Our radio-control and hobby-robot customers buy a standard-size, high-torque digital servo with metal gears, and we now import it. We want our own to steer model cars and drive the joints of small robot arms.

1. Volume is 100,000 a year. Factory cost is to be at most 11 US dollars, packed.
2. At 7.4 V: 3.43 N m (35 kg cm) at a stall for one second, 1.1 N m continuously, and 60 degrees in 0.11 s unloaded. Travel is 270 degrees.
3. Customers fit an arm with its outer hole 23.5 mm from the shaft. It must lift 4.5 kg there, and the shaft must take the 146 N side load of a stall.
4. It drops into a cut-out of 41 x 20.5 mm and is held by four M3 screws on a pattern of 48 to 49.5 by 10 mm.
5. The output is a standard 25-tooth spline of 5.9 mm with an M3 x 6 screw for the arm. It lies 10 mm from the cable end of the case, centred across the width.
6. Overall height is at most 48 mm, shaft included. Mass is at most 70 g.
7. Mud, dust and hosing down: IP66.
8. Supply is 5 to 7.4 V, with at most 50 W at a peak. Command pulses run from 500 to 2,500 microseconds. The lead is 300 mm long with a three-way JR plug, for 0.64 mm square pins at 2.54 mm pitch.
9. Free play at the output is at most 1 degree.
10. An owner must be able to change worn gears with one screwdriver and no press.

We make drive components. In house or with regular suppliers we have presswork, die casting, milling, turning, gear cutting down to module 0.3, heat treatment, grinding, plating, plastic and rubber moulding, metal powder parts, extrusions, wire forming and electronics assembly. Motors, bearings and fasteners come from stock ranges.

**Design reasoning**

**What a stall does to a 20 mm case**

The stall torque sets every strength. On the 23.5 mm arm, 3.43 N m is 146 N across the top of the shaft. Lifting 4.5 kg there takes 4.5 x 9.81 x 0.0235 = 1.04 N m, inside the 1.1 N m rating. The cut-out leaves a body of 40 x 20 mm, so no wheel can be much over 17 mm across.

**Motor and ratio**

I choose a coreless motor, 17 mm across and 18 long: 2.05 mN m per ampere, 34,000 rpm, 20 mN m at its own stall. A cored motor of this size has a heavier rotor to start and reverse. A coreless one 24 mm long would give more torque, but would raise the servo from 42.9 to 48.9 mm, over the limit.

The ratio is 371:1. Speed is 34,000 / 371 = 92 rpm, or 60 degrees in 0.11 s. I allow the greased train 72% efficiency, so one ampere gives 2.05 x 371 x 0.72 = 0.55 N m. The stall takes 6.3 A and 13 mN m at the motor; rated torque takes 2 A. At 450:1 the same movement would take 0.13 s; at 300:1 the stall would need 7.7 A.

**Four stages on two pins**

Three stages would need about 7.2:1 each. Even a nine-tooth pinion at module 0.3, our finest cutter, would then need a 65-tooth wheel, 20 mm over its tips. So there are four: 9:49, 11:51 and 11:50 at module 0.3, and 13:42 at module 0.4. The output wheel is 17.6 mm across.

Laid out in a row, their centre distances add up to 38.4 mm, and only 30 mm lie between the output axis and the far end. The train therefore folds back. Gears 1 and 3 share a 2 mm centre pin, 11.2 mm from the output. Gear 2 runs on a 1.5 mm pin almost in line with the motor's shaft. The motor's pinion stands where that pin would need its foot, so a hollow tower rises over the pinion to carry the pin, and gear 2 is shaped like a hat to fit over the tower.

Tooth force at the output wheel is 3.43 N m / 8.55 mm = 401 N; at wheel 1 it is about 9 N. Wheel 1 can therefore be aluminium 7075 and the motor pinion brass. The other gears are 420 stainless, which hardens and resists damp grease. A hob cannot run out against a wheel, so the pinions of gears 1 to 3 are hobbed from end to end and their wheels are pressed onto turned-down teeth.

**Carrying the output shaft**

Gear 1 passes within 3.7 mm of the output axis, so a bearing housing in the deck has no room at that level. I turn the bearing inside out: a 7 x 14 x 3.5 mm bearing sits within the output wheel, on a fixed post. The upper bearing is a bronze bush of 6 x 10 x 3 mm, in the top cover, 8.55 mm higher between centres.

With the tooth force at 435 N along its line of action:
- Upper: 146 x 16.05 / 8.55 + 435 x 1.95 / 8.55 = about 370 N, against the static 220 N of a ball bearing of that size.
- Lower: 146 x 7.5 / 8.55 + 435 x 6.6 / 8.55 = about 460 N, against 510 N.

A stall would overload that ball bearing by 150 N, and one 13 mm across would leave 0.7 mm of plastic between its seat and the centre pin's bush. So I use a greased bush, turned from phosphor bronze and pressed into the cover: 370 N / (6 x 2.9 mm) = 21 MPa, under the 28 MPa usual for slow bronze bushes. At rated torque it sees about 120 N. At a friction coefficient of 0.1 it takes 3% of the torque, which leaves the four gear stages 93% each within the 72% I allow. Its friction and wear are to be tested.

The output gear is metal injection moulded because its spline is finer than our hobs. Moulding gives the spline at no cutting time; the wheel's teeth are then hobbed and the bearing seats ground. At the spline's root, over the M3 thread, torsion is 3,430 N mm / 23.3 mm³ = 147 MPa.

**A metal waist between two mouldings**

At rated load the hot winding gives off 3.9 W, so the middle of the case is an aluminium sleeve with the motor bonded into its pocket. A polyamide sleeve conducts hundreds of times worse. An all-aluminium case would roughly double some 10 g of mouldings, use up the mass allowance and need far more milling. The sleeve is an extrusion, so its section comes nearly free; the shop saws it, rebates its ends, bores the pocket and anodises it.

Top cover, gear deck and bottom cover are PA6-GF30, in two-plate moulds with draft and no slides. The mounting ears belong to the top cover. Their 4.5 mm holes at 48.5 x 10 mm give an M3 screw 0.75 mm of room all round, and the widest pattern needs 0.5.

**Keeping water out**

Each end of the sleeve has a silicone gasket, squeezed from 0.7 to 0.5 mm. Plastic posts or the deck stop hard on the sleeve, so the squeeze doesn't depend on the screwdriver. The screws pass inside the gaskets, so each head has its own O-ring in a 0.4 mm seat. A 6 x 1 mm O-ring seals the shaft with 17% squeeze, and the bronze bush closes its gland. A rubber grommet grips the lead's three cores.

**Sensing, current and wires**

A 5 kilohm potentiometer sits under the deck, its shaft rising through the hollow post into a slot in the output gear. Its 320 degree track leaves 25 degrees beyond each end of travel. A magnetic sensor would need a second board below the post, or a magnet on a long stalk down to the main one. The blade is 1.5 mm over its flats and springs into a 1.42 mm slot, so it adds no play.

The board lies beside the motor. Its H-bridge chops at 40 kHz and trips at 7 A, and its controller reads a thermistor at the motor's pocket. Firmware, still to be written and proved before release, is to cut a stall back to 2 A after a second. Two 24 AWG wires go to the motor and three slack ones to the potentiometer. The lead is 22 AWG.

**Building it and opening it**

Wheels, pinions, bushes, far pin and ball bearing are pressed in sub-assemblies. The deck goes on the sleeve; the motor enters from below, located by its nose and a peg, and is bonded. The centre pin is driven in from above; upper gasket, greased gears and cover follow. The wired board and the bottom cover close the other end, and four 2 x 30 mm screws clamp everything.

For service those four screws come out. The lower bearing's inner ring and the bronze bush slide off by hand, and both pins slip out of the cover, so cover and gears lift off by hand. The bonded motor, with its pressed-on pinion, is not an owner's repair.

**Check against the brief**

1. Cost: not costed; every part, assembly and packing must be priced against the 11 dollars first. The extruded sleeve, slide-free covers, moulded spline and stock ball bearing serve it.
2. Speed to be tested: the motor's no-load speed gives 0.109 s, which leaves about 1% for drag in the greased train and seal; if they take more, the motor needs a faster winding. Travel, 270 degrees, isn't shown until the firmware holds it: there is no end stop. Stall torque to be tested; it needs 13 of the motor's 20 mN m. From 100 C that second adds 6.3² x 0.98 ohm = 39 J, or 40 K even in 2.5 g of copper, past 130 C: a stall straight after rated load needs a heavier winding. Continuous torque to be tested: I expect the winding near 100 C against its 130 C limit, and a sleeve too hot to hold. The label warns of it with the hot-surface sign, 8 mm wide. When the motor's pocket passes 80 C, firmware cuts the current to 1.5 A, and the winding's heat to 2.2 W. A lifted load stays up: holding it takes 1.04 N m / 371 = 2.8 mN m at the motor, or 1.4 A, even without friction's help. But 1.5 A lifts only 0.8 N m, so this may cost continuous torque. If it does, the motor must be one with more torque per watt.
3. The 4.5 kg lift is within the rated torque, but missed while the motor's pocket is above 80 C: the 1.5 A left then lifts only 1.5 x 0.55 / (9.81 x 0.0235) = 3.6 kg. That, too, calls for the better motor. Bush and lower bearing take the 146 N side load by the sums above: 21 MPa in the bronze, and 460 N against a static 510 N. The hollow plastic post inside that bearing isn't shown to: it bends at 460 x 1.75 / 31.7 = 25 MPa, before the notch at its 0.15 mm fillet. Its strength hot and damp has to be worked out; if that is too low, the post must be metal. Gear teeth and centre pin have no reserve for shocks at a stall and are to be tested; if they fail, the last stage needs wider teeth and a thicker pin.
4. Met. The servo tilts in lead first, because the grommet stands 5.2 mm out, and the soft gasket beads may brush the edge of the cut-out.
5. Met: 25 teeth, 5.9 mm over their tips, an M3 thread 6.5 mm deep, and the axis centred, 10 mm from the cable end.
6. Height met: 42.9 mm from screw heads to shaft end, against 48. Mass to be weighed: I estimate 65 g, or up to 69 with the lead, only 1 g inside the limit; if it is over, wheels 2 and 3 must be lightened.
7. IP66: to be tested.
8. Peak met at 44 W, if firmware holds the lead below 6 A. Voltage range met; at 5 V the stall falls to about 3.3 N m. Pulses wait for the firmware. Lead met at 300 mm, but the JR plug is rated for 3 A with a 6 A peak, so a stall leaves it little reserve. Protection from a failed bridge is missed. The board needs a slow fuse that carries 6 A for a second but opens when a failed bridge feeds a stalled motor: 20 / 2.05 = 9.8 A at 7.4 V, but only 6.6 A at 5 V, and less as the winding heats. Whether one fuse can do both has to be worked out from its melting times and tried on a stalled motor; if none can, the motor needs a thermal cut-out too.
9. Play: I estimate 0.7 degrees; to be tested. It rests on pin clearances of 0.02 and 0.03 mm, so the bores are gauged after hardening.
10. Met for the output gear and gears 1 to 3, whose spares come with their presses done. Missed for the motor pinion, which is pressed on the bonded motor. For that I offer the lower half, wired and with its motor, as a spare that takes the old gears and cover; it will cost much of a new servo.

The model below doesn't yet have the fuse, and I won't release it without one, nor without the spare lower half.

design.py (build123d, millimetres) builds the pieces and their assembly, and ends with product, the parts list, where each made piece names the folder of its shop programs. Its other words: bodies: what moves as one, the first standing still; joins: how the copies of a body hold; joints: a tree, each at 0 in the pose drawn; couples: gears, screws, belts and cables; cables: drawn only; order: each copy with the way it comes from, and how far; show: about six seconds of the product at work; yearly: how many are made in a year; spec: the ratings, loads, sizes and flows of such a product; drives: what moves each axis; tools: tool points with their payload; tolerances: datums, sizes and fits that matter, by piece. Part 1 of 2:

FILE: design.py
"""Sealed standard-size digital servo, 35 kg cm: coreless motor, four spur stages (371:1), 25-tooth output."""
import math

from build123d import *


# Case pieces share one frame: x along the case toward the motor, y across it, z up the output shaft from the bottom face.
# ---- Case
CASE_L, CASE_W, CASE_H, CASE_R = 40, 20, 38.5, 1.5
DRAFT = 0.5
LOWER_SEAM, UPPER_SEAM, SEAM_GAP = 7, 24, 0.5
BASE_RIM = LOWER_SEAM - SEAM_GAP / 2
SLEEVE_FOOT, SLEEVE_TOP = LOWER_SEAM + SEAM_GAP / 2, UPPER_SEAM - SEAM_GAP / 2
COVER_RIM = UPPER_SEAM + SEAM_GAP / 2
SPIGOT_L, SPIGOT_W = 38.2, 18.2  # deck and bottom lip, which centre the stack
SPIGOT_PLAY, PILOT_PLAY = 0.2, 0.1  # in the sleeve, and in the top cover, where it lines the gear pins up
LEAD_IN, INSIDE_R = 0.3, 0.4
SCREW_X, SCREW_Y = 17.7, 7.7
SCREW_PLACES = [(sx * SCREW_X, sy * SCREW_Y) for sx in (-1, 1) for sy in (-1, 1)]
SCREW_D, SCREW_L, SCREW_HOLE, SCREW_PILOT, SCREW_BOSS_D = 2, 30, 2.2, 1.65, 4.2
SCREW_SEAT, SCREW_RECESS_D = 1.3, 4.8
# O-ring 2 x 0.5, squeezed 20% between the head and the seat's floor. The head stops on the land round it, and is tightened to 75 N
SCREW_RING_CORD, SCREW_RING_SEAT_D, SCREW_RING_SEAT_H = 0.5, 3.2, 0.4
GASKET_T, GASKET_R, GASKET_INSET = 0.7, 0.2, 0.05  # squeezed 29% in the seam

# ---- Gear train: module, pinion teeth, wheel teeth, centre distance, the pinion's shift and the wheel's thinning, from the motor on
MOTOR_SPACING, PIN_SPACING, OUTPUT_SPACING = 8.7, 9.25, 11.2
STAGE_1 = (0.3, 9, 49, MOTOR_SPACING, 0.45, 0.05)
STAGE_2, STAGE_3 = (0.3, 11, 51, PIN_SPACING, 0.45, 0.04), (0.3, 11, 50, PIN_SPACING, 0.5, 0.02)
STAGE_4 = (0.4, 13, 42, OUTPUT_SPACING, 0.55, 0.02)
PRESSURE_ANGLE = 20
OUTPUT_X = -10
CENTRE_X = OUTPUT_X + OUTPUT_SPACING
MOTOR_X, FAR_X = CENTRE_X + MOTOR_SPACING, CENTRE_X + PIN_SPACING
GEAR_ROOM, FACE_GAP = 0.15, 0.5  # round wheel 1, and between the faces of gears that overlap
FACE_PLAY, END_PLAY = 0.05, 0.2  # under each gear, and in all on either pin
STACK_PLAY = 0.2  # keeps potentiometer and board from holding the case off its seats
CENTRE_PLAY, FAR_PLAY = 0.02, 0.03  # of the gears on their pins; with the thinned teeth and the bearing seats they make 0.7 degrees of backlash at the output
CENTRE_PIN_D, CENTRE_PIN_L, FAR_PIN_D, FAR_PIN_L, FAR_PIN_Z = 2, 15, 1.5, 10, 25.9
CENTRE_BORE, FAR_BORE = CENTRE_PIN_D + CENTRE_PLAY, FAR_PIN_D + FAR_PLAY
PIN_SEAT_TOP = 36.1  # both pins end 0.2 short of the cover's roof, and are bought no longer than drawn
HUB_PRESS, HUB_FLANK_PLAY = 0.02, 0.01  # each wheel is broached to the turned-down teeth of its pinion, and pressed on their tips up to the shoulder
END_CHAMFER, BORE_CHAMFER, HUB_MOUTH = 0.2, 0.15, 0.1  # lead-ins: a pinion's ends and bore, and a hub's countersink beyond its stub
MOTOR_PINION_Z, MOTOR_PINION_L, MOTOR_PINION_BORE = 22.1, 2.6, 1.48  # pressed on until it is flush with the shaft's end
WHEEL_1_Z, WHEEL_1_T, WHEEL_1_PILOT, PINION_1_STUB_D = 23.1, 1, 3, 3.5
WHEEL_2_Z, WHEEL_2_T, WHEEL_2_PILOT, PINION_2_STUB_D = WHEEL_1_Z + WHEEL_1_T + FACE_GAP, 1.3, 3, 3.6
PINION_3_Z, PINION_3_STUB_D = WHEEL_2_Z + WHEEL_2_T + FACE_GAP, 5.7
PINION_1_L = PINION_3_Z - FACE_PLAY - WHEEL_1_Z
WHEEL_3_Z, WHEEL_3_T, WHEEL_3_PILOT, DISH_D, DISH_H = 30.8, 2.4, 4.9, 11.6, 0.5
CROWN_D, CROWN_H, CROWN_BORE, CROWN_T, CROWN_R = 10.6, WHEEL_3_Z - FACE_GAP - WHEEL_2_Z, 8.4, 1.2, 0.8
PINION_2_Z, PINION_2_L = WHEEL_2_Z + CROWN_H - CROWN_T, 4.3
WASHER_Z, WASHER_D, WASHER_HOLE, WASHER_T = WHEEL_3_Z + WHEEL_3_T - DISH_H, 7.8, 2.2, 0.3
PINION_3_L = WASHER_Z - PINION_3_Z

# ---- Output shaft
OUTPUT_Z, OUTPUT_WHEEL_T, OUTPUT_TOP = 24.7, 4, 42.5
SKIRT_D, SKIRT_H = 15.6, PINION_3_Z - OUTPUT_Z  # under the teeth; it takes the lower bearing down to the foot of the post
# Bore, outside and width; for the ball bearing below also the wall of a ring, and how deep the balls lie.
# A stall on the usual arm puts up to 460 N on it, against a static rating of 510 N, and 370 N on the bronze bush above,
# where a ball bearing of the same size would be rated at 220 N
LOWER_BEARING, UPPER_BEARING, UPPER_BEARING_Z = (7, 14, 3.5, 0.8, 0.6), (6, 10, 3), 33.5
RING_CHAMFER, SHAFT_BUSH_MOUTH = 0.15, 0.1
STEEL_PRESS, PLASTIC_PRESS = 0.01, 0.03  # of the lower outer ring in the gear, and of the shaft's bush in the cover
POST_PLAY, JOURNAL_PLAY = 0.02, 0.02  # the lower inner ring slides on by hand, and the journal turns in its bush
POCKET_BORE, POST_SEAT_D, JOURNAL_D = LOWER_BEARING[1] - STEEL_PRESS, LOWER_BEARING[0] - POST_PLAY, UPPER_BEARING[0] - JOURNAL_PLAY
COLLAR_D, COLLAR_TOP = 6.5, UPPER_BEARING_Z - 0.15  # the shaft's end play
JOURNAL_TOP, RAMP_ANGLE = 37.5, 20  # the spline's grooves run out on a ramp, which leads seal and bearing onto the journal
RELIEF_D, RELIEF_H = 12.4, 0.3  # clears the lower bearing's inner ring
BLADE_W, BLADE_PINCH = 1.5, 0.08  # the potentiometer's blade over its flats, and how far the slot springs it together
SLOT_L, SLOT_W, SLOT_H, SLOT_R = 3.2, BLADE_W - BLADE_PINCH, 2.3, 0.2  # takes the potentiometer's blade
MARK_X, MARK_D, MARK_H = -5.8, 1, 0.2  # a dimple in line with the slot, by which the gear is set on the blade
SPLINE_D, SPLINE_TEETH, SPLINE_CHAMFER = 5.9, 25, 0.4  # 25T servo spline
SPLINE_MODULE, SPLINE_ANGLE, SPLINE_SHIFT = 0.22, 30, 0.4
HORN_THREAD, HORN_PITCH, HORN_THREAD_L, HORN_DRILL_L, HORN_SINK_D = 3, 0.5, 6.5, 7.5, 4  # for the M3 x 6 horn screw
SHAFT_RING_CORD, SHAFT_GLAND_D, SHAFT_GLAND_H, SHAFT_HOLE = 1, 7.65, 1.2, 6.3  # O-ring 6 x 1, squeezed 17%; the shaft's bush closes its gland

# ---- Top cover
ROOF = [(-CASE_L / 2, 33.3), (-13, 36.5), (-3.5, 36.5), (CASE_L / 2, 34.2)]
ROOF_EDGE_R, COVER_WALL = 0.4, 1.3
PLATEAU_W, PLATEAU_START, PLATEAU_END, PLATEAU_FOOT = 17.9, -19.1, 16.1, 17.6
PLATEAU_Z, PLATEAU_RISE, PLATEAU_DRAFT, PLATEAU_R = 36.9, 0.4, 3, 0.7
TABLE_X, TABLE_Z, TONGUE_X, TONGUE_D, HALO_D, HALO_H = 3.2, 37.3, 3.5, 5.2, 6.8, 0.1
BOSS_D, BOSS_ANGLE = 12, 27
LABEL_X, LABEL_L, LABEL_W, LABEL_R, LABEL_T, LABEL_MARGIN = 9.8, 10.5, 16, 0.5, 0.1, 0.1
EAR_SPAN, EAR_W, EAR_T, EAR_R, EAR_EDGE_R = 54.5, 18.5, 3, 2.2, 0.3
EAR_HOLE_D, EAR_PITCH_X, EAR_PITCH_Y, EAR_SLIT = 4.5, 48.5, 10, 2.2  # standard servo mount, 48 to 49.5 x 10, round a cut-out of 41 x 20.5
EAR_RIB_T, EAR_RIB_L, EAR_RIB_H, EAR_RIB_NOSE, EAR_BLEND = 1.3, 5.2, 2.1, 0.4, 0.6
LOFT_W, LOFT_START, LOFT_END, LOFT_Z = 15, -3.5, 15.4, 35.7  # the room under the plateau
BEARING_BOSS_D, FAR_BOSS_D, BUSH_BOSS_D, RIB_T = 12.4, 4, 10.6, 0.9
SIDE_RIB_X, SIDE_RIB_L, SIDE_RIB_Z = 8, 1.8, 28
PILOT_TOP, SCALLOP_ROOM, FAR_SEAT_PLAY = 32, 0.3, 0.02

# ---- Pin bushes
BUSH_PRESS, BUSH_CHAMFER = 0.04, 0.2  # both are knurled outside
COVER_BUSH_D, COVER_BUSH_T, COVER_BUSH_HUB_D, COVER_BUSH_HUB_H = 8, 2.2, 4.5, 0.5
COVER_BUSH_BORE = 2.01  # a slip fit on the m6 pin, which sits tight in the deck's bush
COVER_BUSH_Z = WASHER_Z + WASHER_T + END_PLAY - 2 * FACE_PLAY
COVER_BUSH_TOP = COVER_BUSH_Z + COVER_BUSH_HUB_H + COVER_BUSH_T
DECK_BUSH_Z, DECK_BUSH_D, DECK_BUSH_FLANGE_D = 21, 5, 6
DECK_BUSH_L = WHEEL_1_Z - FACE_PLAY - DECK_BUSH_Z

# ---- Gear deck
DECK_FOOT, DECK_FLOOR, DECK_TOP, DECK_WALL = 20.9, 22.7, 25.6, 1
POST_D, POST_BORE, POST_TOP = 8.6, 3.3, OUTPUT_Z + LOWER_BEARING[2]
DRUM_D, DRUM_TOP, DECK_RIB_T, DECK_RIB_ANGLES = 12.2, OUTPUT_Z - FACE_GAP, 1.5, (60, 105, 180, 255, 300)
TOWER_D, TOWER_BORE, TOWER_CEILING, TOWER_TOP = 7.6, 4.4, 25.1, PINION_2_Z - FACE_PLAY
PIN_PRESS = 0.015  # light, or the seat would crack; deck and cover shut the far pin in, should it sit loose
NOSE_PLAY = 0.03  # of the motor's nose in its pilot, which sets the first mesh
PEG_D, PEG_H = 1.4, 0.7  # clocks the motor
POT_CUP_WALL, POT_CEILING, POT_BOSS_D, POT_PILOT = 1, 21.5, 3.4, 1.4

# ---- Sleeve
SLEEVE_BORE_L, SLEEVE_BORE_W, SLEEVE_WEB, SLEEVE_CHAMFER = 37.6, 17.4, 1.3, 0.15  # inside
SLEEVE_LEDGE, PORT_D, PORT_WALL, PORT_SLIT = 9.4, 2.5, 1.2, 1.8
GLUE_PLAY, DIE_R = 0.1, 0.5

# ---- Bottom cover
BASE_FLOOR, BASE_BEVEL, BASE_EDGE_R, DIMPLE_D, DIMPLE_H = 1.5, 1.1, 0.4, 1.6, 0.2
LIP_T, LIP_END, POST_FOOT_T, PIN_DRAFT = 0.9, 6, 1.2, 0.06
MOTOR_REST_L, MOTOR_REST_T, MOTOR_REST_GAP = 3, 1.2, 0.4

# ---- Grommet and lead
LEAD_Z, CORE_D = 4.9, 1.5
NECK_W, NECK_H, NECK_SQUEEZE = 6, 2 * (BASE_RIM - LEAD_Z), 0.2  # a side, 14% of its wall
LEAD_GRIP, LEAD_WEB = 0.15, 0.5  # the way is 10% tight on the cores
FLANGE_W, FLANGE_H, FLANGE_T = 7.6, 4.8, 1
NOZZLE_W, NOZZLE_H, NOZZLE_L, NOZZLE_TAPER, GROMMET_R = 6.6, 4, 4.2, 4, 0.6
PLUG_L, PLUG_W, PLUG_T, PLUG_GRIP_L, PLUG_GRIP_T, PLUG_PITCH = 13.8, 7.8, 2.6, 4.8, 3, 2.54  # JR servo plug
PLUG_WAY, PLUG_PIN_HOLE, PLUG_WINDOW_X, PLUG_WINDOW = 1.8, 1, -9.6, (2.2, 1.6)
LATCH_L, LATCH_W, LATCH_SLIT, LATCH_T = 3.2, 1.5, 0.3, 0.3
CONTACT_L, CONTACT_BORE = 8, 0.64  # for 0.64 square pins

# ---- Motor, 1718 coreless
MOTOR_D, MOTOR_L, MOTOR_SHAFT_D, MOTOR_NOSE_D, MOTOR_NOSE_H = 17, 18, 1.5, 6, 1
MOTOR_Z, POCKET_D = DECK_FOOT - MOTOR_L, MOTOR_D + GLUE_PLAY
MOTOR_TAG_X, MOTOR_TAG_Y, MOTOR_TAG = -5, 3, (1.6, 0.3, 1.1)
MOTOR_HOLE_D, MOTOR_HOLE_PITCH, MOTOR_INDEX_X = 1.6, 12, 5  # two fixing holes in its face, and an index hole opposite the tags

# ---- Potentiometer, 5 k
POT_D, POT_H, POT_SHAFT_D, POT_EAR_Y, POT_EAR_T, POT_EAR_W = 10, 4.5, 3, 6.8, 0.8, 3.4
POT_Z = POT_CEILING - STACK_PLAY - POT_H
BLADE_L, BLADE_SLIT, BLADE_SLIT_L = 2, 0.4, 4.3  # the slit blade springs in its slot: it slides in by hand, and has no play
POT_SCREW_D, POT_SCREW_L, POT_SCREW_HOLE = 1.7, 5, 1.9
POT_TAG_X, POT_TAG_PITCH, POT_TAG = -3.5, 2, (0.3, 1, 1.5)

# ---- Control board
BOARD_T, BOARD_PLAY, BOARD_END, BOARD_LAP, BOARD_R = 1, 0.1, 2.6, 0.4, 1
NOTCH_ROOM = 0.5  # round the bottom cover's posts
BOARD_Z = SLEEVE_LEDGE - BOARD_T
PAD_PITCH = 2
LEAD_PAD_X, POT_PAD_X, MOTOR_PAD_X, MOTOR_PAD_Y = -11.4, -1.4, -1.2, 4.4
MOTOR_WIRE_D, POT_WIRE_D = 1.1, 0.7

UP = (Align.CENTER, Align.CENTER, Align.MIN)
DOWN = (Align.CENTER, Align.CENTER, Align.MAX)


def level(z):
    return Plane.XY.offset(z)


def polar(r, degrees):
    return r * math.cos(math.radians(degrees)), r * math.sin(math.radians(degrees))


def involute(angle):
    return math.tan(angle) - angle


def pinion_of(stage):
    """Module, teeth, shift and thinning."""
    return stage[0], stage[1], stage[4], 0


def wheel_of(stage):
    """The wheel takes the rest of the shift that the centre distance asks for, and all the backlash."""
    module, pinion_teeth, teeth, centres, shift, thinning = stage
    alpha, mean_teeth = math.radians(PRESSURE_ANGLE), (pinion_teeth + teeth) / 2
    working = math.acos(module * mean_teeth * math.cos(alpha) / centres)
    return module, teeth, round((involute(working) - involute(alpha)) * mean_teeth / math.tan(alpha) - shift, 2), thinning


def tip_radius(gear):
    module, teeth, shift, _ = gear
    return module * (teeth / 2 + 1 + shift)


def root_radius(gear):
    return tip_radius(gear) - 2.25 * gear[0]


def half_tooth(r, gear, angle=PRESSURE_ANGLE):
    """Half the angle that an involute tooth spans at radius r, in degrees."""
    module, teeth, shift, thinning = gear
    alpha = math.radians(angle)
    roll = math.acos(min(module * teeth / 2 * math.cos(alpha) / r, 1))
    at_pitch = (math.pi / 2 + 2 * shift * math.tan(alpha) - thinning / module) / teeth
    return math.degrees(at_pitch + involute(alpha) - involute(roll))


def gear_outline(gear, angle=PRESSURE_ANGLE):
    """An involute spur gear with a tooth on +x."""
    module, teeth, tip, root = *gear[:2], tip_radius(gear), root_radius(gear)
    start = max(root, module * teeth / 2 * math.cos(math.radians(angle)))
    flank = [(r, half_tooth(r, gear, angle)) for r in (start, (start + tip) / 2, tip)]
    pitch, foot = 360 / teeth, flank[0][1]
    with BuildSketch(mode=Mode.PRIVATE) as outline:
        with BuildLine():
            for centre in (k * pitch for k in range(teeth)):
                for side in (-1, 1):
                    ThreePointArc(*[polar(r, centre + side * half) for r, half in flank])
                    if start > root:
                        Line(polar(root, centre + side * foot), polar(start, centre + side * foot))
                ThreePointArc(*[polar(tip, centre + side * flank[2][1]) for side in (-1, 0, 1)])
                ThreePointArc(*[polar(root, centre + a) for a in (foot, pitch / 2, pitch - foot)])
        make_face()
    return outline.sketch


def broach_outline(gear, stub_d, pilot_d):
    """Corners of the serrated hole that takes a pinion's turned-down teeth."""
    radii = (pilot_d / 2, (pilot_d + stub_d) / 4, (stub_d - HUB_PRESS) / 2)
    flank = [(r, half_tooth(r, gear) + math.degrees(HUB_FLANK_PLAY / r)) for r in radii]
    tooth = [(r, -half) for r, half in flank] + [(radii[-1], 0)] + flank[::-1]
    return [polar(r, k * 360 / gear[1] + a) for k in range(gear[1]) for r, a in tooth]


def side_profile(points, floor):
    """The case seen from its side: everything between a roof line and a floor."""
    with BuildSketch(Plane.XZ, mode=Mode.PRIVATE) as profile:
        Polygon((points[0][0], floor), (points[-1][0], floor), *reversed(points), align=None)
    return profile.sketch


def turned(*points):
    """A half section (r, z) to revolve about z."""
    with BuildSketch(Plane.XZ, mode=Mode.PRIVATE) as section:
        Polygon(*points, align=None)
    return section.sketch


def screw_corners(d):
    """A round of diameter d at each case screw, open toward the corner."""
    with BuildSketch(mode=Mode.PRIVATE) as corners:
        with Locations(*[(x + math.copysign(d / 2, x), y + math.copysign(d / 2, y)) for x, y in SCREW_PLACES]):
            RectangleRounded(2 * d, 2 * d, d / 2)
    return corners.sketch


def roof_height(x):
    (x0, z0), (x1, z1) = next(pair for pair in zip(ROOF, ROOF[1:]) if x <= pair[1][0])
    return z0 + (z1 - z0) * (x - x0) / (x1 - x0)


def top_cover_skin():
    """The gear cover's outside: walls, sloped shoulders, plateau, shaft boss and mounting ears."""
    shoulder_z = ROOF[0][1] - 1
    with BuildPart(mode=Mode.PRIVATE) as plateau:
        with BuildSketch(level(shoulder_z)):
            with Locations(((PLATEAU_START + CASE_L / 2) / 2, 0)):
                Rectangle(CASE_L / 2 - PLATEAU_START, PLATEAU_W)
        extrude(amount=CASE_H - shoulder_z, taper=PLATEAU_DRAFT)
        crest = [(ROOF[0][0], ROOF[0][1] + PLATEAU_RISE), (ROOF[1][0], PLATEAU_Z), (TABLE_X, PLATEAU_Z), (TABLE_X, TABLE_Z),
                 (PLATEAU_END, TABLE_Z), (PLATEAU_FOOT, roof_height(PLATEAU_FOOT) - PLATEAU_RISE)]
        extrude(side_profile(crest, shoulder_z), amount=CASE_W, both=True, mode=Mode.INTERSECT)
        fillet([e for e in plateau.edges() if abs(e.center().Y) > 1 and not PLATEAU_START + 1 < e.center().X < PLATEAU_END and e.bounding_box().size.Z > 1], PLATEAU_R)
        brow = [e for e in plateau.edges() if e.bounding_box().min.Z > ROOF[0][1] and abs(e.center().X - TABLE_X) > 0.1
                and (abs(e.center().Y) > 1 or not PLATEAU_START + 1 < e.center().X < PLATEAU_END - 1) and e.center().X < PLATEAU_END + 0.1]
        fillet(brow, PLATEAU_RISE / 2)
    with BuildPart(mode=Mode.PRIVATE) as ears:
        with BuildSketch(level(COVER_RIM)):
            RectangleRounded(EAR_SPAN, EAR_W, EAR_R)
        extrude(amount=EAR_T, taper=DRAFT)
        with BuildSketch(level(COVER_RIM)):
            with GridLocations(EAR_PITCH_X, EAR_PITCH_Y, 2, 2):
                Circle(EAR_HOLE_D / 2)
            with GridLocations(EAR_SPAN, EAR_PITCH_Y, 2, 2):
                Rectangle(EAR_HOLE_D, EAR_SLIT)
        extrude(amount=EAR_T, mode=Mode.SUBTRACT)
        fillet(ears.edges().group_by(Axis.Z)[-1], EAR_EDGE_R)
    with BuildPart(mode=Mode.PRIVATE) as skin:
        with BuildSketch(level(COVER_RIM)):
            RectangleRounded(CASE_L, CASE_W, CASE_R)
        extrude(amount=CASE_H - COVER_RIM, taper=DRAFT)
        extrude(side_profile(ROOF, COVER_RIM), amount=CASE_W, both=True, mode=Mode.INTERSECT)
        fillet([e for e in skin.edges() if e.bounding_box().min.Z > shoulder_z
                and (abs(e.center().Y) > 1 or abs(e.center().X) > CASE_L / 2 - 1)], ROOF_EDGE_R)
        add(plateau.part)
        add(ears.part)
        ear_top, rib_end = COVER_RIM + EAR_T, CASE_L / 2 + EAR_RIB_L
        fillet([e for e in skin.edges(Select.NEW) if abs(e.center().Z - ear_top) < 0.01], EAR_BLEND)
        rib = [(-rib_end, ear_top + EAR_RIB_NOSE), (-CASE_L / 2 + 0.1, ear_top + EAR_RIB_H), (CASE_L / 2 - 0.1, ear_top + EAR_RIB_H), (rib_end, ear_top + EAR_RIB_NOSE)]
        extrude(side_profile(rib, COVER_RIM), amount=EAR_RIB_T / 2, both=True)
        with Locations((TONGUE_X, 0, PLATEAU_Z)):
            Cylinder(HALO_D / 2, HALO_H, align=UP)
            Cylinder(TONGUE_D / 2, TABLE_Z - PLATEAU_Z, align=UP)
        boss_h = CASE_H - ROOF[0][1]
        with Locations((OUTPUT_X, 0, CASE_H)):
            Cone(BOSS_D / 2 + boss_h * math.tan(math.radians(BOSS_ANGLE)), BOSS_D / 2, boss_h, align=DOWN)
        flank = next(f for f in skin.faces(Select.LAST).filter_by(GeomType.CONE) if f.bounding_box().max.Z > TABLE_Z)
        fillet(flank.edges().filter_by(lambda e: e.geom_type != GeomType.LINE), ROOF_EDGE_R)
        with BuildSketch(level(TABLE_Z)):
            with Locations((LABEL_X, 0)):
                RectangleRounded(LABEL_L + 2 * LABEL_MARGIN, LABEL_W + 2 * LABEL_MARGIN, LABEL_R + LABEL_MARGIN)
        extrude(amount=-LABEL_T, mode=Mode.SUBTRACT)
    return skin.part


def top_cover_room():
    """The gear room, less the bosses and ribs that stand in it, with the seats for bearing, seal, bush, pin and screws."""
    room_l, room_w = CASE_L - 2 * COVER_WALL, CASE_W - 2 * COVER_WALL
    seat_z, wheel_top = COVER_BUSH_TOP - COVER_BUSH_T, PINION_3_Z + OUTPUT_WHEEL_T
    far_seat_z = TOWER_TOP + PINION_2_L + END_PLAY
    with BuildPart(mode=Mode.PRIVATE) as room:
        with BuildSketch(level(DECK_TOP)):
            Rectangle(room_l, room_w)
        extrude(amount=LOFT_Z - DECK_TOP, taper=DRAFT)
        extrude(side_profile([(x, z - COVER_WALL) for x, z in ROOF], DECK_TOP), amount=CASE_W, both=True, mode=Mode.INTERSECT)
        fillet([e for e in room.edges() if e.bounding_box().min.Z > wheel_top and (abs(e.center().Y) > 1 or abs(e.center().X) > room_l / 2 - 1)], INSIDE_R)
        with BuildSketch(level(wheel_top)):
            with Locations(((LOFT_START + LOFT_END) / 2, 0)):
                RectangleRounded(LOFT_END - LOFT_START, LOFT_W, PLATEAU_R)
        extrude(amount=LOFT_Z - wheel_top, taper=DRAFT)
        fillet(room.edges().group_by(Axis.Z)[-1], INSIDE_R)
        # corner bosses and wall ribs
        extrude(level(DECK_TOP) * screw_corners(SCREW_BOSS_D), amount=LOFT_Z - DECK_TOP, taper=-DRAFT, mode=Mode.SUBTRACT)
        with BuildSketch(level(SIDE_RIB_Z)):
            with Locations((SIDE_RIB_X, room_w / 2), (SIDE_RIB_X, -room_w / 2)):
                Rectangle(RIB_T, 2 * SIDE_RIB_L)
        extrude(amount=LOFT_Z - SIDE_RIB_Z, taper=-DRAFT, mode=Mode.SUBTRACT)
        # scallop for the output wheel
        with BuildSketch(level(DECK_TOP)):
            with Locations((OUTPUT_X, 0)):
                Circle(tip_radius(wheel_of(STAGE_4)) + SCALLOP_ROOM)
        extrude(amount=wheel_top + FACE_GAP - DECK_TOP, taper=DRAFT)
        # bosses under the roof, tied by a spine
        for x, d, mouth in [(OUTPUT_X, BEARING_BOSS_D, UPPER_BEARING_Z), (FAR_X, FAR_BOSS_D, far_seat_z)]:
            with Locations((x, 0, mouth)):
                Cylinder(d / 2, LOFT_Z - mouth, align=UP, mode=Mode.SUBTRACT)
        with BuildSketch(level(seat_z)):
            with Locations((CENTRE_X, 0)):
                Circle(BUSH_BOSS_D / 2)
                Rectangle(LOFT_END - CENTRE_X + 1, RIB_T, align=(Align.MIN, Align.CENTER))
        extrude(amount=LOFT_Z - seat_z, mode=Mode.SUBTRACT)
        # rebate for the deck's rim
        with BuildSketch(level(COVER_RIM)):
            RectangleRounded(SPIGOT_L + PILOT_PLAY, SPIGOT_W + PILOT_PLAY, CASE_R)
        extrude(amount=DECK_TOP - COVER_RIM)
        # seats
        bearing_r, bearing_top = (UPPER_BEARING[1] - PLASTIC_PRESS) / 2, UPPER_BEARING_Z + UPPER_BEARING[2]
        gland_top = bearing_top + SHAFT_GLAND_H
        with Locations((OUTPUT_X, 0)):
            add(revolve(turned((0, UPPER_BEARING_Z - 1), (bearing_r + LEAD_IN, UPPER_BEARING_Z - 1), (bearing_r + LEAD_IN, UPPER_BEARING_Z),
                               (bearing_r, UPPER_BEARING_Z + LEAD_IN), (bearing_r, bearing_top), (SHAFT_GLAND_D / 2, bearing_top),
                               (SHAFT_GLAND_D / 2, gland_top), (SHAFT_HOLE / 2, gland_top), (SHAFT_HOLE / 2, CASE_H), (0, CASE_H)), mode=Mode.PRIVATE))
        for x, y, d, mouth, end in [(CENTRE_X, 0, COVER_BUSH_D - BUSH_PRESS, seat_z, COVER_BUSH_TOP),
                                    (CENTRE_X, 0, CENTRE_PIN_D + 2 * STACK_PLAY, seat_z, PIN_SEAT_TOP), (FAR_X, 0, FAR_PIN_D + FAR_SEAT_PLAY, far_seat_z, PIN_SEAT_TOP),
                                    *[(x, y, SCREW_PILOT, DECK_TOP, PILOT_TOP) for x, y in SCREW_PLACES]]:
            with Locations((x, y, mouth)):
                Cylinder(d / 2, end - mouth, align=UP)
                Cone(d / 2 + LEAD_IN / 2, d / 2, LEAD_IN, align=UP)
    return room.part


def make_top_cover():
    with BuildPart() as cover:
        add(top_cover_skin())
        add(top_cover_room(), mode=Mode.SUBTRACT)
    return cover.part


def make_label():
    """Printed with the yellow hot-surface sign, 8 mm wide."""
    with BuildPart() as label:
        with BuildSketch():
            RectangleRounded(LABEL_L, LABEL_W, LABEL_R)
        extrude(amount=LABEL_T)
    return label.part


def make_gear_deck():
    wheel_room, seat_r, pot_r = tip_radius(wheel_of(STAGE_1)) + GEAR_ROOM, POST_SEAT_D / 2, POT_D / 2 + PILOT_PLAY
    with BuildPart() as deck:
        with BuildSketch(level(DECK_FOOT)):
            RectangleRounded(SPIGOT_L, SPIGOT_W, CASE_R)
        extrude(amount=DECK_TOP - DECK_FOOT)
        chamfer(deck.edges().group_by(Axis.Z)[-1], LEAD_IN / 2)
        chamfer(deck.edges().group_by(Axis.Z)[0], LEAD_IN / 2)
        # the screw holes are open to the corners, where they would leave 0.3 of wall
        extrude(level(DECK_FOOT) * screw_corners(SCREW_HOLE), amount=DECK_TOP - DECK_FOOT, mode=Mode.SUBTRACT)
        # the tray, scalloped for wheel 2; in it stay the drum under the output post and the ribs that tie it to the rim
        with BuildSketch(level(DRUM_TOP)) as tray:
            Rectangle(SPIGOT_L - 2 * DECK_WALL, SPIGOT_W - 2 * DECK_WALL)
            with Locations(*SCREW_PLACES):
                Circle(SCREW_BOSS_D / 2, mode=Mode.SUBTRACT)
            fillet(tray.vertices(), 1.5 * INSIDE_R)
            with Locations((FAR_X, 0)):
                Circle(tip_radius(wheel_of(STAGE_2)) + SCALLOP_ROOM)
        extrude(amount=DECK_TOP - DRUM_TOP, mode=Mode.SUBTRACT)
        with BuildSketch(level(DECK_FLOOR)) as pockets:
            Rectangle(SPIGOT_L - 2 * DECK_WALL, SPIGOT_W - 2 * DECK_WALL)
            with Locations(*SCREW_PLACES):
                Circle(SCREW_BOSS_D / 2, mode=Mode.SUBTRACT)
            with Locations((OUTPUT_X, 0)):
                Circle(DRUM_D / 2, mode=Mode.SUBTRACT)
                for angle in DECK_RIB_ANGLES:
                    Rectangle(CASE_W, DECK_RIB_T, rotation=angle, align=(Align.MIN, Align.CENTER), mode=Mode.SUBTRACT)
            fillet(pockets.vertices(), 1.5 * INSIDE_R)
        extrude(amount=DRUM_TOP - DECK_FLOOR, mode=Mode.SUBTRACT)
        fillet(deck.edges().filter_by_position(Axis.Z, DECK_FLOOR - 0.01, DECK_FLOOR + 0.01).filter_by(Plane.XY), INSIDE_R)
        # output post, with a shoulder for the lower bearing's inner ring, and the tower that carries the far pin over the motor pinion
        with Locations((OUTPUT_X, 0)):
            add(revolve(turned((0, DRUM_TOP), (POST_D / 2, DRUM_TOP), (POST_D / 2, OUTPUT_Z), (seat_r, OUTPUT_Z),
                               (seat_r, POST_TOP - LEAD_IN), (seat_r - LEAD_IN, POST_TOP), (0, POST_TOP)), mode=Mode.PRIVATE))
        with Locations((FAR_X, 0, DECK_FLOOR)):
            Cone(TOWER_D / 2, TOWER_D / 2 - 0.1, TOWER_TOP - DECK_FLOOR, align=UP)
        rounds = deck.edges().filter_by(GeomType.CIRCLE)
        for z, r, blend in [(DRUM_TOP, POST_D / 2, INSIDE_R), (OUTPUT_Z, seat_r, RING_CHAMFER), (DECK_FLOOR, TOWER_D / 2, INSIDE_R)]:
            fillet([e for e in rounds if abs(e.radius - r) < 0.001 and abs(e.arc_center.Z - z) < 0.001], blend)
        # gear 1 drops straight in between post and tower
        with Locations((CENTRE_X, 0, DECK_FLOOR)):
            Cone(wheel_room, wheel_room + 0.06, TOWER_TOP - DECK_FLOOR, align=UP, mode=Mode.SUBTRACT)
        # underside: potentiometer cup with its screw bosses
        with BuildSketch(level(POT_Z)):
            with Locations((OUTPUT_X, 0)):
                Circle(pot_r + POT_CUP_WALL)
                with GridLocations(0, 2 * POT_EAR_Y, 1, 2):
                    Circle(POT_BOSS_D / 2)
        extrude(amount=DECK_FOOT - POT_Z, taper=-DRAFT)
        with Locations((OUTPUT_X, 0, POT_Z)):
            Cone(pot_r, pot_r - PILOT_PLAY / 2, POT_CEILING - POT_Z, align=UP, mode=Mode.SUBTRACT)
            with GridLocations(0, 2 * POT_EAR_Y, 1, 2):
                Cylinder(POT_PILOT / 2, POT_SCREW_L, align=UP, mode=Mode.SUBTRACT)
        with Locations((OUTPUT_X, 0, POT_CEILING)):
            Cone(POST_BORE / 2 + 0.07, POST_BORE / 2, POST_TOP - POT_CEILING, align=UP, mode=Mode.SUBTRACT)
        # the motor seats on the plate, its nose in a pilot that is closed all round and its index hole on a peg
        add(motor_well(), mode=Mode.SUBTRACT)
        with Locations((MOTOR_X + MOTOR_INDEX_X, 0, DECK_FOOT)):
            Cone(PEG_D / 2 - 0.15, PEG_D / 2, PEG_H, align=DOWN)
        for x, d, floor, mouth in [(FAR_X, FAR_PIN_D - PIN_PRESS, FAR_PIN_Z, TOWER_TOP), (CENTRE_X, DECK_BUSH_D - BUSH_PRESS, DECK_FOOT, DECK_FLOOR)]:
            with Locations((x, 0, mouth)):
                Cylinder(d / 2, mouth - floor, align=DOWN, mode=Mode.SUBTRACT)
                Cone(d / 2, d / 2 + LEAD_IN / 2, LEAD_IN, align=DOWN, mode=Mode.SUBTRACT)
    return deck.part


def motor_well():
    """The room for the motor's nose and pinion; it breaks out of the tower toward gear 1."""
    pilot_r, pilot_top = (MOTOR_NOSE_D + NOSE_PLAY) / 2, DECK_FOOT + MOTOR_NOSE_H + PILOT_PLAY
    with BuildPart(mode=Mode.PRIVATE) as well:
        with Locations((MOTOR_X, 0)):
            add(revolve(turned((0, DECK_FOOT), (pilot_r + LEAD_IN / 2, DECK_FOOT), (pilot_r, DECK_FOOT + LEAD_IN), (pilot_r, pilot_top),
                               (TOWER_BORE / 2, pilot_top), (TOWER_BORE / 2 - 0.1, TOWER_CEILING), (0, TOWER_CEILING)), mode=Mode.PRIVATE))
    return well.part


def sleeve_section(pocket_d):
    """The extruded section: electronics bay, round motor pocket, and screw ports that are slit toward the inside."""
    with BuildSketch(mode=Mode.PRIVATE) as voids:
        Rectangle(SLEEVE_BORE_L, SLEEVE_BORE_W)
        with Locations((MOTOR_X, 0)):
            Circle(MOTOR_D / 2 + SLEEVE_WEB, mode=Mode.SUBTRACT)
            Rectangle(CASE_W, CASE_W, align=(Align.MIN, Align.CENTER), mode=Mode.SUBTRACT)
        with Locations(*SCREW_PLACES):
            Circle(PORT_D / 2 + PORT_WALL, mode=Mode.SUBTRACT)
        with Locations((MOTOR_X, 0)):
            Circle(pocket_d / 2)
        for x, y in SCREW_PLACES:
            with Locations((x, y)):
                Circle(PORT_D / 2)
                Rectangle(PORT_D + PORT_WALL, PORT_SLIT, rotation=math.copysign(90 + math.copysign(45, x), -y), align=(Align.MIN, Align.CENTER))
        fillet([v for v in voids.vertices() if abs(abs(v.Y) - SLEEVE_BORE_W / 2) < 0.01 and CENTRE_X < v.X < MOTOR_X], DIE_R)
    with BuildSketch(mode=Mode.PRIVATE) as section:
        RectangleRounded(CASE_L, CASE_W, CASE_R)
        add(voids.sketch, mode=Mode.SUBTRACT)
    return section.sketch


def make_sleeve():
    with BuildPart() as sleeve:
        extrude(level(SLEEVE_FOOT) * sleeve_section(POCKET_D), amount=SLEEVE_TOP - SLEEVE_FOOT)
        ends = sleeve.faces().filter_by(Plane.XY)
        chamfer([e for end in ends for e in end.outer_wire().edges()], SLEEVE_CHAMFER)
        for ledge, end in ((DECK_FOOT, SLEEVE_TOP), (SLEEVE_LEDGE, SLEEVE_FOOT)):
            with BuildSketch(level(ledge)):
                RectangleRounded(SPIGOT_L + SPIGOT_PLAY, SPIGOT_W + SPIGOT_PLAY, CASE_R + SPIGOT_PLAY / 2)
            extrude(amount=end - ledge, mode=Mode.SUBTRACT)
        with Locations((MOTOR_X, 0, SLEEVE_LEDGE)):
            Cone(POCKET_D / 2 + LEAD_IN, POCKET_D / 2, LEAD_IN, align=UP, mode=Mode.SUBTRACT)
    return sleeve.part


def bottom_cover_room():
    """The tray's inside, less its corner posts, their feet and the rests under the motor."""
    height = SLEEVE_LEDGE - BASE_FLOOR
    with BuildPart(mode=Mode.PRIVATE) as room:
        with BuildSketch(level(SLEEVE_LEDGE)):
            Rectangle(SPIGOT_L - 2 * LIP_T, SPIGOT_W - 2 * LIP_T)
        extrude(amount=-height, taper=DRAFT)
        fillet(room.edges().group_by(Axis.Z)[0], INSIDE_R)
        with Locations((MOTOR_X, 0, BASE_FLOOR)):
            Cone(MOTOR_D / 2 + 0.1, MOTOR_D / 2 + 0.2, height, align=UP)
            with GridLocations(0, MOTOR_D + 1 - MOTOR_REST_L, 1, 2):
                Box(MOTOR_REST_T, MOTOR_REST_L, MOTOR_Z - MOTOR_REST_GAP - BASE_FLOOR, align=UP, mode=Mode.SUBTRACT)
        extrude(level(SLEEVE_LEDGE) * screw_corners(SCREW_BOSS_D), amount=-height, taper=-DRAFT, mode=Mode.SUBTRACT)
        extrude(screw_corners(SCREW_RECESS_D + 2 * LIP_T), amount=SCREW_SEAT + POST_FOOT_T, mode=Mode.SUBTRACT)
    return room.part


def make_bottom_cover():
    with BuildPart() as cover:
        with BuildSketch(level(BASE_RIM)):
            RectangleRounded(CASE_L, CASE_W, CASE_R)
        extrude(amount=-BASE_RIM, taper=DRAFT)
        chamfer(cover.edges().group_by(Axis.Z)[0], BASE_BEVEL)
        Cone(DIMPLE_D / 2, DIMPLE_D / 2 - DIMPLE_H, DIMPLE_H, align=UP, mode=Mode.SUBTRACT)
        # four posts, open to the corners, stop on the sleeve's ledge; the lip between them holds the gasket out and the board up
        with BuildSketch(level(BASE_RIM)):
            add(screw_corners(SCREW_BOSS_D))
            RectangleRounded(SPIGOT_L, SPIGOT_W, CASE_R, mode=Mode.INTERSECT)
        extrude(amount=SLEEVE_LEDGE - BASE_RIM)
        chamfer(cover.edges().group_by(Axis.Z)[-1], LEAD_IN)
        with BuildSketch(level(BASE_RIM)):
            RectangleRounded(SPIGOT_L, SPIGOT_W, CASE_R)
            with Locations((MOTOR_X, 0)):
                Rectangle(2 * (MOTOR_X - LIP_END), CASE_W, mode=Mode.SUBTRACT)
                Rectangle(CASE_W, 2 * (MOTOR_X - LIP_END), mode=Mode.SUBTRACT)
        extrude(amount=BOARD_Z - STACK_PLAY - BASE_RIM)
        extrude(level(BASE_RIM) * screw_corners(SCREW_HOLE + 2 * PIN_DRAFT), amount=SLEEVE_LEDGE - BASE_RIM, mode=Mode.SUBTRACT)
        add(bottom_cover_room(), mode=Mode.SUBTRACT)
        # notch for the grommet
        with BuildSketch(Plane.YZ.offset(-CASE_L / 2)):
            with Locations((0, LEAD_Z - NECK_H / 2)):
                RectangleRounded(NECK_W, CASE_W, GROMMET_R, align=(Align.CENTER, Align.MIN))
        extrude(amount=CASE_L / 2 - SPIGOT_L / 2 + 2 * LIP_T, mode=Mode.SUBTRACT)
        # screw recesses, open to the corners, each with its O-ring seat
        extrude(screw_corners(SCREW_RECESS_D), amount=SCREW_SEAT, mode=Mode.SUBTRACT)
        fillet([e for e in cover.edges().filter_by_position(Axis.Z, SCREW_SEAT - 0.01, SCREW_SEAT + 0.01)
                if abs(e.center().X) > CASE_L / 2 - 1 or abs(e.center().Y) > CASE_W / 2 - 1], BASE_EDGE_R)
        with Locations(*[(x, y, SCREW_SEAT) for x, y in SCREW_PLACES]):
            Cylinder(SCREW_RING_SEAT_D / 2, SCREW_RING_SEAT_H, align=UP, mode=Mode.SUBTRACT)
            Cone(SCREW_HOLE / 2, SCREW_HOLE / 2 + PIN_DRAFT, BASE_RIM - SCREW_SEAT, align=UP, mode=Mode.SUBTRACT)
    return cover.part


def make_gasket():
    with BuildPart() as gasket:
        with BuildSketch():
            RectangleRounded(CASE_L - 2 * GASKET_INSET, CASE_W - 2 * GASKET_INSET, CASE_R - GASKET_INSET)
            RectangleRounded(SPIGOT_L, SPIGOT_W, CASE_R, mode=Mode.SUBTRACT)
        extrude(amount=GASKET_T / 2, both=True)
        fillet(gasket.faces().filter_by(Plane.XY).edges(), GASKET_R)
    return gasket.part


def lead_way():
    """The section of the three-core flat lead, across x."""
    with BuildSketch(Plane.YZ, mode=Mode.PRIVATE) as way:
        with GridLocations(CORE_D, 0, 3, 1):
            Circle((CORE_D - LEAD_GRIP) / 2)
        Rectangle(2 * CORE_D, LEAD_WEB)
    return way.sketch


def make_grommet():
    """x = 0 is the case's end face."""
    wall = CASE_L / 2 - SPIGOT_L / 2 + LIP_T + 0.05
    with BuildPart() as grommet:
        with BuildSketch(Plane.YZ):
            RectangleRounded(NECK_W + 2 * NECK_SQUEEZE, NECK_H + 2 * NECK_SQUEEZE, GROMMET_R)
        extrude(amount=wall)
        with BuildSketch(Plane.YZ.offset(-FLANGE_T), Plane.YZ.offset(wall)):
            RectangleRounded(FLANGE_W, FLANGE_H, GROMMET_R)
        extrude(amount=FLANGE_T)
        with BuildSketch(Plane.YZ.offset(-FLANGE_T)):
            RectangleRounded(NOZZLE_W, NOZZLE_H, 1.5 * GROMMET_R)
        extrude(amount=-NOZZLE_L, taper=NOZZLE_TAPER)
        extrude(lead_way(), amount=2 * NOZZLE_L, both=True, mode=Mode.SUBTRACT)
    return grommet.part


SPLINE = (SPLINE_MODULE, SPLINE_TEETH, SPLINE_SHIFT, 0)


def make_output_gear():
    """z = 0 is the end of the skirt."""
    length, wheel_top, seat_z, spline_z = OUTPUT_TOP - OUTPUT_Z, SKIRT_H + OUTPUT_WHEEL_T, COLLAR_TOP - OUTPUT_Z, JOURNAL_TOP - OUTPUT_Z
    journal_r, pocket_r, pocket_h, ramp_r = JOURNAL_D / 2, POCKET_BORE / 2, LOWER_BEARING[2], root_radius(SPLINE) - 0.1
    ramp_top = spline_z + (journal_r - ramp_r) / math.tan(math.radians(RAMP_ANGLE))
    with BuildPart() as gear:
        extrude(level(spline_z) * gear_outline(SPLINE, SPLINE_ANGLE), amount=length - spline_z)
        revolve(turned((0, spline_z), (SPLINE_D / 2, spline_z), (SPLINE_D / 2, length - 2 * SPLINE_CHAMFER),
                       (SPLINE_D / 2 - SPLINE_CHAMFER, length), (0, length)), mode=Mode.INTERSECT)
        revolve(turned((0, wheel_top), (COLLAR_D / 2, wheel_top), (COLLAR_D / 2, seat_z), (journal_r, seat_z),
                       (journal_r, spline_z), (ramp_r, ramp_top), (0, ramp_top)))
        extrude(level(SKIRT_H) * gear_outline(wheel_of(STAGE_4)), amount=OUTPUT_WHEEL_T)
        Cylinder(SKIRT_D / 2, SKIRT_H, align=UP)
        revolve(turned((0, 0), (pocket_r + LEAD_IN, 0), (pocket_r, LEAD_IN), (pocket_r, pocket_h), (RELIEF_D / 2, pocket_h),
                       (RELIEF_D / 2, pocket_h + RELIEF_H), (0, pocket_h + RELIEF_H)), mode=Mode.SUBTRACT)
        with BuildSketch(level(pocket_h + RELIEF_H)):
            RectangleRounded(SLOT_L, SLOT_W, SLOT_R)
        extrude(amount=SLOT_H, mode=Mode.SUBTRACT)
        chamfer(gear.edges(Select.LAST).group_by(Axis.Z)[0], LEAD_IN)
        with Locations((MARK_X, 0, wheel_top)):
            Cone(MARK_D / 2 - MARK_H, MARK_D / 2, MARK_H, align=DOWN, mode=Mode.SUBTRACT)
        tap_r, drill_r = HORN_THREAD / 2, (HORN_THREAD - HORN_PITCH) / 2
        revolve(turned((0, length), (HORN_SINK_D / 2, length), (tap_r, length - HORN_SINK_D / 2 + tap_r), (tap_r, length - HORN_THREAD_L),
                       (drill_r, length - HORN_THREAD_L), (drill_r, length - HORN_DRILL_L),
                       (0, length - HORN_DRILL_L - drill_r * math.tan(math.radians(20)))), mode=Mode.SUBTRACT)
    return gear.part


def pinion(gear, length, bore, stub_d=None, stub_l=0, stub_up=False):
    """A pinion hobbed from end to end and chamfered at both; over the stub its teeth are turned down to carry a wheel."""
    tip, clear = tip_radius(gear), tip_radius(gear) + END_CHAMFER
    start = [(stub_d / 2 - END_CHAMFER, 0), (stub_d / 2, END_CHAMFER), (stub_d / 2, stub_l), (clear, stub_l)] if stub_d else [(tip - END_CHAMFER, 0), (clear, 2 * END_CHAMFER)]
    blank = [(bore / 2, BORE_CHAMFER), (bore / 2 + BORE_CHAMFER, 0), *start, (clear, length - 2 * END_CHAMFER), (tip - END_CHAMFER, length),
             (bore / 2 + BORE_CHAMFER, length), (bore / 2, length - BORE_CHAMFER)]
    with BuildPart() as part:
        extrude(gear_outline(gear), amount=length)
        revolve(turned(*[(r, length - z if stub_up else z) for r, z in blank]), mode=Mode.INTERSECT)
    return part.part


def make_motor_pinion():
    return pinion(pinion_of(STAGE_1), MOTOR_PINION_L, MOTOR_PINION_BORE)


def make_pinion_1():
    return pinion(pinion_of(STAGE_2), PINION_1_L, CENTRE_BORE, PINION_1_STUB_D, WHEEL_1_T)


def make_pinion_2():
    return pinion(pinion_of(STAGE_3), PINION_2_L, FAR_BORE, PINION_2_STUB_D, CROWN_T)


def make_pinion_3():
    return pinion(pinion_of(STAGE_4), PINION_3_L, CENTRE_BORE, PINION_3_STUB_D, WASHER_Z - WHEEL_3_Z, stub_up=True)

def hub_hole(gear, stub_d, pilot_d, mouth_z, end_z):
    """The serrated hole that takes a pinion's stub, countersunk at the face where that enters."""
    mouth_r = (stub_d + HUB_MOUTH) / 2
    sink = math.copysign(mouth_r - pilot_d / 2 + END_CHAMFER, end_z - mouth_z)
    with BuildPart(mode=Mode.PRIVATE) as hole:
        with BuildSketch(level(mouth_z)):
            Polygon(*broach_outline(gear, stub_d, pilot_d), align=None)
        extrude(amount=end_z - mouth_z)
        revolve(turned((0, mouth_z), (mouth_r, mouth_z), (mouth_r - abs(sink), mouth_z + sink), (0, mouth_z + sink)))
    return hole.part


def make_wheel_1():
    with BuildPart() as wheel:
        extrude(gear_outline(wheel_of(STAGE_1)), amount=WHEEL_1_T)
        add(hub_hole(pinion_of(STAGE_2), PINION_1_STUB_D, WHEEL_1_PILOT, WHEEL_1_T, 0), mode=Mode.SUBTRACT)
    return wheel.part


def make_wheel_2():
    """Hat-shaped: the crown covers the deck's tower."""
    with BuildPart() as wheel:
        extrude(gear_outline(wheel_of(STAGE_2)), amount=WHEEL_2_T)
        Cylinder(CROWN_D / 2, CROWN_H, align=UP)
        fillet(wheel.edges().group_by(Axis.Z)[-1], CROWN_R)
        Cylinder(CROWN_BORE / 2, CROWN_H - CROWN_T, align=UP, mode=Mode.SUBTRACT)
        add(hub_hole(pinion_of(STAGE_3), PINION_2_STUB_D, WHEEL_2_PILOT, CROWN_H, 0), mode=Mode.SUBTRACT)
    return wheel.part


def make_wheel_3():
    with BuildPart() as wheel:
        extrude(gear_outline(wheel_of(STAGE_3)), amount=WHEEL_3_T)
        with Locations((0, 0, WHEEL_3_T)):
            Cylinder(DISH_D / 2, DISH_H, align=DOWN, mode=Mode.SUBTRACT)
        add(hub_hole(pinion_of(STAGE_4), PINION_3_STUB_D, WHEEL_3_PILOT, 0, WHEEL_3_T), mode=Mode.SUBTRACT)
    return wheel.part


def make_thrust_washer():
    with BuildPart() as washer:
        with BuildSketch():
            Circle(WASHER_D / 2)
            Circle(WASHER_HOLE / 2, mode=Mode.SUBTRACT)
        extrude(amount=WASHER_T)
    return washer.part


def make_cover_bush():
    with BuildPart() as bush:
        with Locations((0, 0, COVER_BUSH_HUB_H)):
            Cylinder(COVER_BUSH_D / 2, COVER_BUSH_T, align=UP)
        chamfer(bush.edges().group_by(Axis.Z)[-1], BUSH_CHAMFER)
        Cylinder(COVER_BUSH_HUB_D / 2, COVER_BUSH_HUB_H, align=UP)
        with Locations(Plane(origin=(0, 0, 0), z_dir=(0, 0, -1))):
            CounterSinkHole(COVER_BUSH_BORE / 2, CENTRE_PIN_D / 2 + BUSH_CHAMFER, counter_sink_angle=90)
    return bush.part


def make_deck_bush():
    with BuildPart() as bush:
        Cylinder(DECK_BUSH_D / 2, DECK_BUSH_L, align=UP)
        chamfer(bush.edges().group_by(Axis.Z)[0], BUSH_CHAMFER)
        with Locations((0, 0, DECK_BUSH_L)):
            Cylinder(DECK_BUSH_FLANGE_D / 2, DECK_BUSH_Z + DECK_BUSH_L - DECK_FLOOR, align=DOWN)
            CounterSinkHole(CENTRE_PIN_D / 2, CENTRE_PIN_D / 2 + BUSH_CHAMFER, counter_sink_angle=90)
    return bush.part


def make_shaft_bush():
    """z = 0 is the face where the shaft enters; the bore's other end stays sharp, to close the O-ring's gland."""
    bore, outside, length = UPPER_BEARING[0] / 2, UPPER_BEARING[1] / 2, UPPER_BEARING[2]
    with BuildPart() as bush:
        revolve(turned((bore + SHAFT_BUSH_MOUTH, 0), (outside, 0), (outside, length - RING_CHAMFER), (outside - RING_CHAMFER, length),
                       (bore, length), (bore, SHAFT_BUSH_MOUTH)))
    return bush.part


def board_outline():
    """Fills the electronics bay, clear of the two corner posts and the motor."""
    start = -SPIGOT_L / 2 + BOARD_PLAY
    with BuildSketch(mode=Mode.PRIVATE) as outline:
        with Locations((start, 0)):
            Rectangle(BOARD_END - start, SPIGOT_W - 2 * BOARD_PLAY, align=(Align.MIN, Align.CENTER))
        for x, y in SCREW_PLACES[:2]:
            with Locations((x - SCREW_BOSS_D / 2, y + math.copysign(SCREW_BOSS_D / 2, y))):
                RectangleRounded(2 * (SCREW_BOSS_D + NOTCH_ROOM), 2 * (SCREW_BOSS_D + NOTCH_ROOM), BOARD_R, mode=Mode.SUBTRACT)
        with Locations((MOTOR_X, 0)):
            Circle(MOTOR_D / 2 + SLEEVE_WEB - BOARD_LAP, mode=Mode.SUBTRACT)
    return outline.sketch


LEAD_PADS = [(LEAD_PAD_X, k * PAD_PITCH) for k in (-1, 0, 1)]  # signal, supply, ground
POT_PADS = [(POT_PAD_X, k * PAD_PITCH) for k in (-1, 0, 1)]
MOTOR_PADS = [(MOTOR_PAD_X, k * MOTOR_PAD_Y) for k in (-1, 1)]
POWER_HOLE, SIGNAL_HOLE = 1, 0.7


def make_control_board():
    with BuildPart() as board:
        extrude(board_outline(), amount=BOARD_T)
        with Locations(*LEAD_PADS, *MOTOR_PADS):
            Hole(POWER_HOLE / 2)
        with Locations(*POT_PADS):
            Hole(SIGNAL_HOLE / 2)
    return board.part


# ---- Bought parts
CAN_WALL, CAP_T, MAGNET_D, CUP_D, CUP_T, AIR_GAP, COMMUTATOR_D, ROTOR_PLAY = 0.9, 1.2, 12.8, 14.6, 0.6, 0.3, 3, 0.05


def make_motor_stator():
    """Steel can, end cap with two solder tags, and the fixed magnet round the two shaft bushes; z = 0 is the back face."""
    inside, bore = MOTOR_D / 2 - CAN_WALL, MOTOR_SHAFT_D / 2 + 0.02
    with BuildPart() as stator:
        revolve(turned((0, 0), (MOTOR_D / 2 - LEAD_IN, 0), (MOTOR_D / 2, LEAD_IN), (MOTOR_D / 2, MOTOR_L - LEAD_IN), (MOTOR_D / 2 - LEAD_IN, MOTOR_L),
                       (MOTOR_NOSE_D / 2, MOTOR_L), (MOTOR_NOSE_D / 2, MOTOR_L + MOTOR_NOSE_H), (bore, MOTOR_L + MOTOR_NOSE_H),
                       (bore, 4.5), (MAGNET_D / 2, 4.5), (MAGNET_D / 2, MOTOR_L - 2), (MOTOR_NOSE_D / 2, MOTOR_L - 2),
                       (MOTOR_NOSE_D / 2, MOTOR_L - CAN_WALL), (inside, MOTOR_L - CAN_WALL), (inside, CAP_T), (0, CAP_T)))
        with Locations((MOTOR_TAG_X, MOTOR_TAG_Y), (MOTOR_TAG_X, -MOTOR_TAG_Y)):
            Box(*MOTOR_TAG, align=DOWN)
        with Locations((MOTOR_INDEX_X, 0, MOTOR_L), *[(0, side * MOTOR_HOLE_PITCH / 2, MOTOR_L) for side in (-1, 1)]):
            Cylinder(MOTOR_HOLE_D / 2, CAN_WALL, align=DOWN, mode=Mode.SUBTRACT)
    return stator.part


def make_motor_rotor():
    """Shaft, commutator and the self-supporting cup winding."""
    shaft_r, end = MOTOR_SHAFT_D / 2, MOTOR_PINION_Z + MOTOR_PINION_L - MOTOR_Z
    with BuildPart() as rotor:
        revolve(turned((0, CAP_T + ROTOR_PLAY), (COMMUTATOR_D / 2, CAP_T + ROTOR_PLAY), (COMMUTATOR_D / 2, 3.2), (CUP_D / 2, 3.2), (CUP_D / 2, MOTOR_L - 1.5),
                       (CUP_D / 2 - CUP_T, MOTOR_L - 1.5), (CUP_D / 2 - CUP_T, 4.5 - AIR_GAP), (COMMUTATOR_D / 2, 4.5 - AIR_GAP),
                       (COMMUTATOR_D / 2, 4.5 - ROTOR_PLAY), (shaft_r, 4.5 - ROTOR_PLAY), (shaft_r, end - 0.15), (shaft_r - 0.15, end), (0, end)))
    return rotor.part


def make_pot_body():
    """z = 0 is the upper face of its ears."""
    with BuildPart() as pot:
        Cylinder(POT_D / 2, POT_H, align=UP)
        with BuildSketch():
            Circle(POT_D / 2)
            SlotCenterToCenter(2 * POT_EAR_Y, POT_EAR_W, rotation=90)
            with GridLocations(0, 2 * POT_EAR_Y, 1, 2):
                Circle(POT_SCREW_HOLE / 2, mode=Mode.SUBTRACT)
        extrude(amount=-POT_EAR_T)
        with Locations((POT_TAG_X, 0, -POT_EAR_T)):
            with GridLocations(0, POT_TAG_PITCH, 1, 3):
                Box(*POT_TAG, align=DOWN)
        revolve(turned((0, 0.5), (POT_D / 2 - 1, 0.5), (POT_D / 2 - 1, 2), (POT_SHAFT_D / 2 + 0.02, 2), (POT_SHAFT_D / 2 + 0.02, POT_H), (0, POT_H)), mode=Mode.SUBTRACT)
    return pot.part


def make_pot_shaft():
    """Wiper disc and shaft, which ends in a slit blade with two flats."""
    shoulder, radius = POST_TOP - POT_Z, POT_SHAFT_D / 2
    top = shoulder + RELIEF_H + BLADE_L
    with BuildPart() as shaft:
        revolve(turned((0, 0.55), (POT_D / 2 - 1.3, 0.55), (POT_D / 2 - 1.3, 1.95), (radius, 1.95), (radius, shoulder), (0, shoulder)))
        with BuildSketch(level(shoulder)):
            Circle(radius)
            Rectangle(SLOT_L, BLADE_W, mode=Mode.INTERSECT)
        extrude(amount=top - shoulder)
        chamfer(shaft.edges().group_by(Axis.Z)[-1], LEAD_IN)
        with Locations((0, 0, top)):
            Box(SLOT_L, BLADE_SLIT, BLADE_SLIT_L, align=DOWN, mode=Mode.SUBTRACT)
    return shaft.part


def bearing_ring(bearing, outer):
    bore, outside, (width, wall, recess) = bearing[0] / 2, bearing[1] / 2, bearing[2:]
    with BuildPart() as ring:
        if outer:
            land, balls = outside - wall, bore + wall + 0.02
            revolve(turned((land, 0), (outside - RING_CHAMFER, 0), (outside, RING_CHAMFER), (outside, width - RING_CHAMFER), (outside - RING_CHAMFER, width),
                           (land, width), (land, width - recess), (balls, width - recess), (balls, recess), (land, recess)))
        else:
            revolve(turned((bore + RING_CHAMFER, 0), (bore + wall, 0), (bore + wall, width), (bore + RING_CHAMFER, width),
                           (bore, width - RING_CHAMFER), (bore, RING_CHAMFER)))
    return ring.part


def make_lower_outer_ring():
    return bearing_ring(LOWER_BEARING, True)


def make_lower_inner_ring():
    return bearing_ring(LOWER_BEARING, False)


def dowel(d, length):
    with BuildPart() as pin:
        Cylinder(d / 2, length, align=UP)
        chamfer(pin.edges().filter_by(GeomType.CIRCLE), d / 10)
    return pin.part


def make_centre_pin():
    return dowel(CENTRE_PIN_D, CENTRE_PIN_L)


def make_far_pin():
    return dowel(FAR_PIN_D, FAR_PIN_L)


def tapping_screw(d, length):
    """Pan head with a cross recess; z = 0 is the face that bears."""
    head_r, head_h = 0.95 * d, 0.83 * d
    with BuildPart() as screw:
        Cylinder(head_r, head_h, align=UP)
        fillet(screw.edges().group_by(Axis.Z)[-1], 0.3 * d)
        revolve(turned((0, 0), (d / 2, 0), (d / 2, 0.8 * d - length), (d / 10, -length), (0, -length)))
        with BuildSketch(level(head_h)):
            Rectangle(d, d / 4)
            Rectangle(d / 4, d)
        extrude(amount=-d / 2, mode=Mode.SUBTRACT)
    return screw.part
